**Bench sheet metal brake, hand operated**

**Who it is for**
- Home workshops, small repair shops and duct fitters who fold straight bends in thin sheet: flashing, brackets, ducts, body patches.
- They now fold over a bench edge with a mallet, and the bends come out wavy.

**What it must do**
- Fold mild steel sheet up to 762 mm (30 in) wide and 0.76 mm (22 gauge) thick.
- Fold any angle up to 90°, with at least 10° more for springback.
- Take flanges down to 15 mm, with the angle even within 2° over the full width.
- Need no more than 200 N from both hands together.
- Take 200 N on each handle against either end of travel without permanent bending.

**Size and mass**
- At most 1 m along the bench.
- At most 400 mm above the bench top anywhere in its swing.
- At most 15 kg, so that one person can lift it into place.
- Parked, it stays put unattended and reaches no more than 100 mm ahead of the bench edge.

**What it fits**
- A flat bench top, held by 3/8 in bolts at the front edge.
- Owners supply the bench bolts and have ordinary C-clamps, which may be relied on.

**Environment and upkeep**
- Unheated workshop, occasional use, hand power only.
- Surfaces that touch the work must not leave paint on it.
- When the folding edge wears, the owner can restore a crisp fold without buying parts.

**Volume**
- 3,000 a year.

The designer's answer:

**What the fold asks for**

Folding a sheet takes its plastic moment: flow stress × width × thickness² / 4. For mild steel at 300 MPa that is 300 × 762 × 0.76² / 4, or 33 N m. The shortest flange is the hardest on the frame: 33 N m at 15 mm is 2.2 kN, spread along the fold. The other load case is a careless pull of 200 N on each handle against a stop.

**Holding the sheet down**

A clamping bar built into the machine and held only at its ends must resist 2.2 kN over 762 mm. To lift no more than 0.2 mm, a solid bar 50 mm wide would have to be about 42 mm deep and weigh over 12 kg. That uses up most of the mass limit.

The owner has C-clamps, so I use a loose press plate, 50 x 10 mm, clamped at four places no more than 250 mm apart. Between clamps it lifts less than 0.2 mm (5wL⁴/384EI with I = 3,900 mm⁴). With clamps at the ends only it would lift about 15 mm, so full-width work needs all four. The bed is open at the rear, with 51.5 mm beneath it for the clamp jaws.

Both long edges of the plate are bevelled 22.5° from upright and have a 1 mm nose radius. When one nose wears, the owner turns the plate round.

**Where the hinge line must lie**

A butt hinge under the bed is simple, but puts the axis below the sheet. With the axis 5 mm low, the leaf's face would stand 5 mm behind the hinge line at a right angle, and run into the press plate set back 2 mm. The axis therefore lies exactly on the bed's top front edge, on two stub pins outside the working width.

The bed sits between two uprights 770 mm apart. A hinge block at each end of the leaf steps over its upright and carries the pin from outside. The axis is 57 mm above the bench.

**A leaf that stays straight**

A flat bar as stiff as the leaf would be about 25 mm thick and weigh 10 kg. Steel angle does it with 3.8 kg. The leaf is 69.5 x 49.5 x 5.5 mm, and its second leg is the stiffening rib. Allowing for an angle's sideways bending, its effective second moment is 85,800 mm⁴, so under 2.2 kN it bows 0.7 mm (5FL³/384EI). The stress is about 76 MPa in S235. The bed is a similar angle with a 44.5 mm front leg.

**Levers**

The hand force limit needs at least 165 mm of lever; the height limit allows about 324 mm. I put the ball centres 285 mm from the axis, which takes 33 / 0.285 = 116 N from both hands.

At 200 N a lever carries 200 × 211 mm = 42 N m where it enters its block. A 12 mm rod sees 250 MPa, within cold-drawn C45; a 10 mm rod would see 430 MPa. An M10 stud alone would see about 900 MPa at its 7.8 mm thread relief, so the full rod goes 25 mm into a socket and the thread sits below.

**Stops at both ends**

Lowered, a land 0.3 mm high on the leaf's rib meets the bed's front leg. This holds the leaf level and sets the seam.

Raised, the shoulder of each block lands on top of its upright at 112° of travel, 22° past upright. The leaf balances at about 14° past upright, so its own weight holds it on the stop, but too weakly to park it safely. The shoulder slopes by the same 22° and lies flat on the stop.

Under the 200 N pull the stop, about 16 mm behind the axis, takes 57 N m / 0.016 m = 3.6 kN: 108 MPa on 33 mm². The pin takes the same force, 7.9 mm from the middle of its 8.3 mm seat in the block. With the pin's groove deducted, the pressure at the seat's edge is about 270 MPa. S235 would yield there, so the blocks are S355, which also welds well.

**Making 3,000 a year**

Stock sections, a saw, machining centres and welding jigs suit this volume.

- **Bed and leaf:** sawn from 6 mm angle, with both outer faces milled. These faces stay bare and oiled, so no paint reaches the work.
- **Stands:** sawn from 75 x 50 x 6 angle and milled to 70 mm high. Their feet turn outward, clear of the bed.
- **Hinge blocks:** sawn from 25 x 16 flat and milled. The step is symmetric, so one shape serves both ends.
- **Levers:** turned from bright bar, alike at both ends, and chrome plated.
- **Pins:** turned from C45 to 11.95 mm for 12 mm reamed holes. The play comes off the pin, so one reamer size does both pieces.
- **Press plate:** sawn from bright C45 flat, with both edges milled.

The 38 mm ball knobs and the M4 dog-point set screws that keep the pins are bought.

**Order of assembly**

1. Weld the bed between the stands, from below, in a jig that sets the bed's top 57 mm above the underside of the feet.
2. Lay the leaf level, set the blocks over the uprights on 0.7 mm shims, and weld them to the leaf.
3. Tap the blocks, then drill and ream the pivots in line. Cut after welding, they escape its distortion.
4. Mask the working faces, stops, holes and threads, and paint.
5. Lower the leaf over the uprights, slide the pins in from outside and tighten their set screws.
6. Screw in the levers and fit the balls. Lay the press plate on the bed.

**Check against the brief**

- **Capacity:** met on width, with a 762 mm plate, and on strength, with four clamps: 76 MPa in the leaf and about 93 MPa in the bed when pushed upward, against 235 MPa. Friction alone holds the sheet, so its grip is to be tested.
- **Angle range:** met, 112° of travel for the 100° asked. At 100° the leaf's free edge is 12 mm behind the hinge line; at full travel it is 26 mm behind, so clamps set far forward can end the swing early.
- **Evenness within 2°:** missed on short flanges. At 15 mm and full width, the bow of leaf and bed and the leaf's twist leave the middle about 4° more open than the ends. At 50 mm the difference is under 1°. A rib about 15 mm deeper would halve the leaf's bow, but raise the hinge line by as much, and 0.35 mm / 15 mm takes only 1.3° off the 4°. Leaf and bed must both become stiffer, worked out together for 2° at 15 mm, and for shallow folds too, where the bed is pushed upward, its weaker way, and the miss is larger. Whether the 39 mm of height and 3 kg still free are enough is still to be worked out.
- **Hand force:** met, 116 N for the fold, or about 130 N with the leaf's weight and pivot friction; the limit is 200 N.
- **200 N on each handle:** to be tested. At the raised stop the worked stresses stay below yield, but the edge of the pin's seat has the least margin. At the lowered stop each end takes about 1.4 kN, and how that spreads along the land is uncertain.
- **Length:** met, 870 mm over the feet, under 1 m.
- **Height:** met, 57 + 285 + 19 = 361 mm with the levers upright, under 400 mm.
- **Mass:** met, 12.0 kg of at most 15 kg.
- **Parking:** met for reach; the rib stands 34 mm ahead of the stands, where 100 mm is allowed. Staying put is missed: only about 0.3 N m holds the leaf up, roughly 1 N at the balls, and there is no catch. A knock can drop it, so fingers must stay out from between the two ribs. With a rib 15 mm deeper the balance moves to about 21.5° past upright (arctan of 76 / 193, the leaf's kg mm forward of the axis and along the levers), and with more it passes the 22° stop. A spring catch on one stand must therefore engage by itself at the raised stop, hold the leaf without help from its weight, bear a pull of 200 N on each ball and let go only by hand. Its place on the stand, its spring and its strength against that pull, 2 × 200 × 0.285 = 114 N m, are still to be worked out; the test then includes a knock on the balls.
- **Bench bolts:** met, four 10.5 mm holes for 9.5 mm (3/8 in) bolts.
- **No paint on the work:** met. The bare faces need regular oil against rust.
- **Worn edge:** met once, by turning the plate.
- **Volume:** the processes suit 3,000 a year; not costed.

Two limits remain in use. A sheet that runs far back over the bed needs deep-throat clamps in the middle, where the brief counts on ordinary ones. A full-width flange longer than about 270 mm meets the balls. Both stay open: the buyer has still to say how deep the sheets and how long the flanges will be.

**Short folds still uneven, leaf still free to drop**

The model that follows has neither the stiffer leaf and bed nor the catch. Both hold up its release: the first for the brief's 2°, the second for the user's fingers.

design.py (build123d, millimetres) builds the pieces and their assembly, and ends with product, the parts list, where each made piece names the folder of its shop programs. Its other words: bodies: what moves as one, the first standing still; joins: how the copies of a body hold; joints: a tree, each at 0 in the pose drawn; holds_by: the pair that keeps a setting, or hand, or load; stops: copies that meet at the end of a range; order: each copy with the way it comes from, and how far; show: about six seconds of the product at work; stands: false if it is held, hung or bolted down; mounted: what a wall, door or bench holds; yearly: how many are made in a year; spec: the ratings, loads, sizes and flows of such a product.

FILE: design.py
"""Bench sheet metal brake for 762 mm of 0.76 mm mild steel."""
from math import cos, radians, sin, tan

from build123d import *


WORK_WIDTH = 762
FOLD_MOMENT = 33            # N m, to fold 0.76 mm mild steel over that width, under four clamps
FLANGE = 15                 # the shortest flange, which loads leaf and bed most
HAND = 200                  # N, one hand's full force on a ball
HALF_SPAN = 385             # middle to the inner face of each stand
AXIS_Z = 57                 # the pivot axis lies on the bed's top front edge
LEAN = 22                   # past upright, where the raised leaf rests on its stops
TRAVEL = 90 + LEAN

# Stands: 75 x 50 x 6 angle, feet outward, the top milled as the leaf's stop
STAND_H, FOOT_W, STAND_T = 70, 50, 6        # without the rolled root radius
STAND_L = 85
STAND_NOSE = 12             # front edge to pivot axis
TOE_R = 4                   # also rounds the corner that the block swings over
BOLT_D = 10.5               # clearance for 3/8 in bench bolts
BOLT_X, BOLT_PITCH = 34, 56
OIL_D = 2                   # oil hole over the pivot, open when the leaf is down

# Bed of 70 x 45 x 6 angle and leaf of 70 x 50 x 6, their outer faces skimmed
FACE_W, ANGLE_T = 69.5, 5.5     # root and toes without their rolled radii
BED_RIB, LEAF_RIB = 44.5, 49.5
HALF_LEAF = 384
SEAM, LAND_W = 0.3, 11      # a land as high as the seam, along the leaf's rib, stops it level
RELIEF_R = 8                # hollow for pin and reamer at each end of the bed's heel

# Hinge blocks, one shape for both ends
BLOCK_W, BLOCK_D = 16, 25
BLOCK_TOP, BLOCK_TAIL = 74, 12.5    # from the pivot axis
CROWN_D = 15                # flat on top of the 45 degree cone
SHOULDER = 17               # pivot axis to the end of the step
# Beyond STOP_Y the shoulder slopes by LEAN, so that it lies flat on top of the stand
STOP_Y = (SHOULDER * cos(radians(LEAN)) - (STAND_H - AXIS_Z)) / sin(radians(LEAN))
END_PLAY = 0.7              # at each stand, set by a shim while the block is welded
STEP_W = HALF_SPAN + STAND_T + END_PLAY - HALF_LEAF
SOCKET_D, SOCKET_MOUTH, SOCKET_DEPTH = 12.1, 12.8, 25   # backs the full rod under a hard pull
TAP_DEPTH, CORE_DEPTH = 20, 23      # M10 below the socket and in the ball

# Pivot pins: a slip fit in block and stand, which are reamed in line
PIVOT_D, PIN_D, PIN_CHAMFER = 12, 11.95, 0.8
GROOVE_D, GROOVE_W = 10.4, 3        # takes the dog of the set screw
GROOVE_X = (STEP_W + BLOCK_W) / 2   # from the pin's inner end: the middle of the block's cheek
PULL_D, PULL_PITCH, PULL_TAP, PULL_CORE = 5, 0.8, 7, 9      # M5 to draw the pin out by
SET_D, SET_PITCH, SET_L = 4, 0.7, 6     # ISO 4028 M4 set screw in the block's tail
DOG_D, DOG_L = 2.5, 1

# Levers of bright drawn bar, both ends alike, and catalogue ball knobs
ROD_D, ROD_L = 12, 216
STUD_D, STUD_PITCH, STUD_L, STUD_CHAMFER = 10, 1.5, 17, 1.2     # M10
UNDERCUT_D, UNDERCUT_W = 7.8, 3             # thread relief
BALL_D, NECK_D, NECK_DROP = 38, 20, 20

# Press plate: loose and reversible, held in use by the owner's C-clamps, 250 apart at most
PLATE_W, PLATE_T = 50, 10
BEVEL, NOSE_LAND = 22.5, 1.5
NOSE_R = 1                  # inside radius of the fold
SETBACK = 2                 # leaves room for the thickest sheet at the full fold

LEVER_X = HALF_LEAF + BLOCK_W / 2
LEVER_Z = BLOCK_TOP - SOCKET_DEPTH
LEFT, RIGHT = -1, 1
UP = (Align.CENTER, Align.CENTER, Align.MIN)
DOWN = (Align.CENTER, Align.CENTER, Align.MAX)


def pivot_y(side):
    """Place of the pivot hole along a stand, from its middle."""
    return -side * (STAND_L / 2 - STAND_NOSE)


def make_stand(side):
    """Heel on the y axis, foot toward +x; the pivot hole makes it left or right."""
    with BuildPart() as stand:
        with BuildSketch(Plane.XZ):
            Rectangle(FOOT_W, STAND_T, align=Align.MIN)
            Rectangle(STAND_T, STAND_H, align=Align.MIN)
        extrude(amount=STAND_L / 2, both=True)
        toe = stand.faces().sort_by(Axis.X)[-1]
        fillet(toe.edges().sort_by(Axis.Z)[1:], TOE_R)
        fillet(stand.edges().filter_by(Axis.X).group_by(Axis.Z)[-1].sort_by(Axis.Y, reverse=side == LEFT)[0], TOE_R)
        with Locations((BOLT_X, 0, STAND_T)), GridLocations(0, BOLT_PITCH, 1, 2):
            Hole(BOLT_D / 2)
        with Locations(Plane.YZ.offset(STAND_T)), Locations((pivot_y(side), AXIS_Z)):
            Hole(PIVOT_D / 2)
        with Locations((STAND_T / 2, pivot_y(side), STAND_H)):
            Hole(OIL_D / 2, STAND_H - AXIS_Z)
    return stand.part


def make_left_stand():
    return make_stand(LEFT)


def make_right_stand():
    return make_stand(RIGHT)


def make_angle(half_length, rib):
    """Heel on the x axis, working face along +y, rib along +z."""
    with BuildPart() as angle:
        with BuildSketch(Plane.YZ):
            Rectangle(FACE_W, ANGLE_T, align=Align.MIN)
            Rectangle(ANGLE_T, rib, align=Align.MIN)
        extrude(amount=half_length, both=True)
    return angle.part


def make_bed():
    with BuildPart() as bed:
        add(make_angle(HALF_SPAN, BED_RIB))
        with GridLocations(WORK_WIDTH + 2 * RELIEF_R, 0, 2, 1):
            Sphere(RELIEF_R, rotation=(0, 0, -90), mode=Mode.SUBTRACT)
    return bed.part


def make_leaf():
    with BuildPart() as leaf:
        add(make_angle(HALF_LEAF, LEAF_RIB))
        with Locations((0, 0, LEAF_RIB)):
            Box(2 * HALF_LEAF, SEAM, LAND_W, align=(Align.CENTER, Align.MAX, Align.MAX))
    return leaf.part


def shoulder_z(y):
    """Height of a block's shoulder, y from its middle."""
    return SHOULDER + max(abs(y) - STOP_Y, 0) * tan(radians(LEAN))


def make_hinge_block():
    """Pivot on the x axis, socket up, step toward -x."""
    with BuildPart() as block:
        with BuildSketch(Plane.XY.offset(-BLOCK_TAIL)):
            Rectangle(BLOCK_W, BLOCK_D)
        extrude(amount=BLOCK_TAIL + BLOCK_TOP)
        with BuildSketch(Plane.XZ):
            with Locations((CROWN_D / 2, BLOCK_TOP)):
                Polygon((0, 0), (BLOCK_D, -BLOCK_D), (BLOCK_D, 0), align=None)
        revolve(axis=Axis.Z, mode=Mode.SUBTRACT)
        with BuildSketch(Plane.YZ.offset(-BLOCK_W / 2)):
            Polygon(*[(y, shoulder_z(y)) for y in (BLOCK_D, STOP_Y, -STOP_Y, -BLOCK_D)],
                    (-BLOCK_D, -BLOCK_TAIL), (BLOCK_D, -BLOCK_TAIL), align=None)
        extrude(amount=STEP_W, mode=Mode.SUBTRACT)
        with Locations(Plane.YZ):
            Hole(PIVOT_D / 2)
        with Locations((GROOVE_X - BLOCK_W / 2, 0, 0)):
            Cylinder(SET_D / 2, BLOCK_TAIL, align=DOWN, mode=Mode.SUBTRACT)
        with Locations((0, 0, BLOCK_TOP)):
            CounterSinkHole(SOCKET_D / 2, SOCKET_MOUTH / 2, SOCKET_DEPTH, 90)
        with Locations((0, 0, LEVER_Z)):
            CounterBoreHole((STUD_D - STUD_PITCH) / 2, STUD_D / 2, TAP_DEPTH, CORE_DEPTH)
    return block.part


def make_lever():
    """Lower shoulder at z = 0, an M10 stud at each end."""
    with BuildPart() as lever:
        with BuildSketch(Plane.XZ):
            for d, beyond in ((ROD_D, 0), (STUD_D, STUD_L)):
                with Locations((0, -beyond)):
                    Rectangle(d / 2, ROD_L + 2 * beyond, align=Align.MIN)
            with Locations((UNDERCUT_D / 2, -UNDERCUT_W), (UNDERCUT_D / 2, ROD_L)):
                Rectangle(ROD_D, UNDERCUT_W, align=Align.MIN, mode=Mode.SUBTRACT)
        revolve(axis=Axis.Z)
        rims = lever.edges().filter_by(GeomType.CIRCLE).sort_by(Axis.Z)
        chamfer([rims[0], rims[-1]], STUD_CHAMFER)
    return lever.part


def make_ball():
    """Face of the neck at z = 0."""
    with BuildPart() as ball:
        Cylinder(NECK_D / 2, NECK_DROP, align=UP)
        with Locations((0, 0, NECK_DROP)):
            Sphere(BALL_D / 2)
        Cylinder(STUD_D / 2, TAP_DEPTH, align=UP, mode=Mode.SUBTRACT)
    return ball.part


def make_press_plate():
    """Underside at z = 0, both long edges bevelled."""
    with BuildPart() as plate:
        with BuildSketch(Plane.YZ) as section:
            Rectangle(PLATE_W, NOSE_LAND, align=(Align.CENTER, Align.MIN))
            with Locations((0, NOSE_LAND)):
                Trapezoid(PLATE_W, PLATE_T - NOSE_LAND, 90 - BEVEL, align=(Align.CENTER, Align.MIN))
            fillet(section.vertices().group_by(Axis.Y)[0], NOSE_R)
        extrude(amount=WORK_WIDTH / 2, both=True)
    return plate.part


def make_pivot_pin():
    """Inner end at z = 0; the pin is as long as the block is wide."""
    with BuildPart() as pin:
        with BuildSketch(Plane.XZ):
            Rectangle(PIN_D / 2, BLOCK_W, align=Align.MIN)
            with Locations((GROOVE_D / 2, GROOVE_X)):
                Rectangle(PIN_D, GROOVE_W, align=(Align.MIN, Align.CENTER), mode=Mode.SUBTRACT)
        revolve(axis=Axis.Z)
        chamfer(pin.edges().filter_by(GeomType.CIRCLE).sort_by(Axis.Z)[0], PIN_CHAMFER)
        with Locations((0, 0, BLOCK_W)):
            CounterBoreHole((PULL_D - PULL_PITCH) / 2, PULL_D / 2, PULL_TAP, PULL_CORE)
    return pin.part


def make_set_screw():
    """Top face at z = 0, 2 mm hexagon socket."""
    with BuildPart() as screw:
        Cylinder(SET_D / 2, SET_L - DOG_L, align=DOWN)
        Cylinder(DOG_D / 2, SET_L, align=DOWN)
        with BuildSketch():
            RegularPolygon(1, 6, major_radius=False)
        extrude(amount=-2.5, mode=Mode.SUBTRACT)
    return screw.part


SWING = Location((0, 0, AXIS_Z), (-LEAN, 0, 0))     # frame of the raised leaf, z along the levers


def on_leaf(x, y, z, turn=(0, 0, 0)):
    return SWING * Location((x, y, z), turn)


if __name__ == "__main__":
    block, lever, ball = make_hinge_block(), make_lever(), make_ball()
    pivot_pin, set_screw = make_pivot_pin(), make_set_screw()
    sides = (LEFT, RIGHT)
    assembly = Compound(children=[
        Location((0, 0, AXIS_Z), (0, 180, 0)) * make_bed(),  # Bed-1
        Location((-HALF_SPAN, pivot_y(LEFT), 0), (0, 0, 180)) * make_left_stand(),  # Left stand-1
        Location((HALF_SPAN, -pivot_y(RIGHT), 0)) * make_right_stand(),  # Right stand-1
        on_leaf(0, 0, SEAM, (90, 0, 0)) * make_leaf(),  # Leaf-1
        on_leaf(-LEVER_X, 0, 0, (0, 0, 180)) * block,  # Hinge block-1
        on_leaf(LEVER_X, 0, 0) * block,  # Hinge block-2
        *[on_leaf(s * HALF_LEAF, 0, 0, (0, s * 90, 0)) * pivot_pin for s in sides],  # Pivot pin
        *[on_leaf(s * (HALF_LEAF + GROOVE_X), 0, -GROOVE_D / 2 - SET_L, (180, 0, 0)) * set_screw for s in sides],  # Set screw
        *[on_leaf(s * LEVER_X, 0, LEVER_Z) * lever for s in sides],  # Lever
        *[on_leaf(s * LEVER_X, 0, LEVER_Z + ROD_L) * ball for s in sides],  # Ball
        Location((0, SETBACK + PLATE_W / 2, AXIS_Z)) * make_press_plate(),  # Press plate-1
    ])

GREEN = "#56a08c paint"
ALONG = list(on_leaf(0, 0, 1).position - SWING.position)    # up the levers
BEHIND = list(on_leaf(0, 1, 0).position - SWING.position)   # out of the leaf's working face
FOLD_FORCE = FOLD_MOMENT * 1000 / FLANGE

product = {
    "name": "Bench sheet metal brake, 762 mm",
    "yearly": 3000,
    "pieces": {
        "Bed": {"folder": "bed", "material": "mild steel S235", "finish": "steel", "inside": GREEN},
        "Left stand": {"folder": "left_stand", "material": "mild steel S235", "finish": GREEN},
        "Right stand": {"folder": "right_stand", "material": "mild steel S235", "finish": GREEN},
        # The leaf's working face and the outside of its rib are masked and stay bare
        "Leaf": {"folder": "leaf", "material": "mild steel S235", "finish": GREEN},
        "Hinge block": {"folder": "hinge_block", "material": "structural steel S355", "finish": GREEN, "threads": [
            {"male": False, "d": STUD_D, "pitch": STUD_PITCH, "from": [0, 0, LEVER_Z], "to": [0, 0, LEVER_Z - TAP_DEPTH]}]},
        "Lever": {"folder": "lever", "material": "steel C45", "finish": "chrome", "threads": [
            {"male": True, "d": STUD_D, "pitch": STUD_PITCH, "from": [0, 0, z], "to": [0, 0, z + STUD_L - UNDERCUT_W]}
            for z in (-STUD_L, ROD_L + UNDERCUT_W)]},
        "Press plate": {"folder": "press_plate", "material": "steel C45", "finish": "steel"},
        "Pivot pin": {"folder": "pivot_pin", "material": "steel C45", "finish": "steel"},
        "Ball": {"bought": f"phenolic ball knob {BALL_D} with neck, M{STUD_D} steel insert", "material": "bakelite",
                 "finish": "black plastic", "grams": 50, "threads": [
                     {"male": False, "d": STUD_D, "pitch": STUD_PITCH, "from": [0, 0, 0], "to": [0, 0, TAP_DEPTH]}]},
        "Set screw": {"bought": f"ISO 4028 dog point set screw M{SET_D} x {SET_L}, with locking patch",
                      "finish": "blackened steel", "threads": [
                          {"male": True, "d": SET_D, "pitch": SET_PITCH, "from": [0, 0, 0], "to": [0, 0, DOG_L - SET_L]}]},
    },
    "bodies": {
        "frame": ["Bed-1", "Left stand-1", "Right stand-1", "Press plate-1"],
        "leaf": ["Leaf-1",
                 *[f"{name}-{n}" for name in ("Hinge block", "Pivot pin", "Set screw", "Lever", "Ball") for n in (1, 2)]],
    },
    "joins": [
        # MIG fillets, 4 mm, inside the bed's angle, ending 5 short of its corner; beads not drawn
        ["Bed-1", "Left stand-1", "weld"], ["Bed-1", "Right stand-1", "weld"],
        # A 4 mm fillet under the leaf and, at the hinge end, a 3 x 25 one on its face; beads not drawn
        ["Leaf-1", "Hinge block-1", "weld"], ["Leaf-1", "Hinge block-2", "weld"],
        # At work the plate lies on the sheet, and the owner's C-clamps hold both down
        ["Press plate-1", "Bed-1", "rests"],
    ],
    "joints": [
        {"name": "fold", "type": "hinge", "on": "frame", "moves": "leaf", "at": [0, 0, AXIS_Z], "axis": [1, 0, 0],
         "range": [0, TRAVEL], "holds_by": "hand"},
    ],
    "stops": [
        {"joint": "fold", "at": 0, "between": ["Hinge block-1", "Left stand-1"]},
        {"joint": "fold", "at": 0, "between": ["Hinge block-2", "Right stand-1"]},
        {"joint": "fold", "at": TRAVEL, "between": ["Leaf-1", "Bed-1"]},
    ],
    "order": [
        {"put": ["Bed-1"]},
        {"put": ["Left stand-1"], "from": [-1, 0, 0], "travel": 30},
        {"put": ["Right stand-1"], "from": [1, 0, 0], "travel": 30},
        # The leaf is welded in a jig, level with the bed; the pivots are then cut in line, and all is painted
        {"group": "leaf", "steps": [
            {"put": ["Leaf-1"]},
            {"put": ["Hinge block-1"], "from": [-1, 0, 0], "travel": 30},
            {"put": ["Hinge block-2"], "from": [1, 0, 0], "travel": 30}]},
        {"put": ["@leaf"], "from": [0, 0, 1], "travel": 60},
        {"put": ["Pivot pin-1"], "from": [-1, 0, 0], "travel": 25},
        {"put": ["Pivot pin-2"], "from": [1, 0, 0], "travel": 25},
        {"put": ["Set screw-1", "Set screw-2"], "from": [-v for v in ALONG], "travel": 12},
        {"put": ["Lever-1", "Lever-2"], "from": ALONG, "travel": 45},
        {"put": ["Ball-1", "Ball-2"], "from": ALONG, "travel": 30},
        {"put": ["Press plate-1"], "from": [0, 1, 0], "travel": 90},
    ],
    "show": [
        {"move": {"fold": TRAVEL}, "seconds": 1.5},
        {"move": {"fold": LEAN}, "seconds": 1.8},
        {"move": {"fold": TRAVEL}, "seconds": 1.2},
        {"move": {"fold": 0}, "seconds": 1.5},
    ],
    "stands": False,
    "mounted": ["Left stand-1", "Right stand-1"],
    "spec": {
        "size": [2 * (HALF_SPAN + FOOT_W), None, None],
        "grams": 12000,
        "mates": [["Left stand-1", f"holes {BOLT_PITCH}"], ["Right stand-1", f"holes {BOLT_PITCH}"]],
        "work": [{"drive": "fold", "by": "arm", "out": "fold", "travel": TRAVEL, "newtons": FOLD_MOMENT * 1000}],
        "loads": [{"joint": "fold", "newton_metres": FOLD_MOMENT},
                  {"on": "Leaf-1", "newtons": FOLD_FORCE, "way": [-v for v in BEHIND], "at": list(on_leaf(0, 0, FLANGE).position)},
                  {"on": "Bed-1", "newtons": FOLD_FORCE, "way": BEHIND, "at": [0, SETBACK, AXIS_Z]},
                  *[{"on": f"Ball-{n}", "newtons": HAND, "way": BEHIND} for n in (1, 2)]],
    },
}
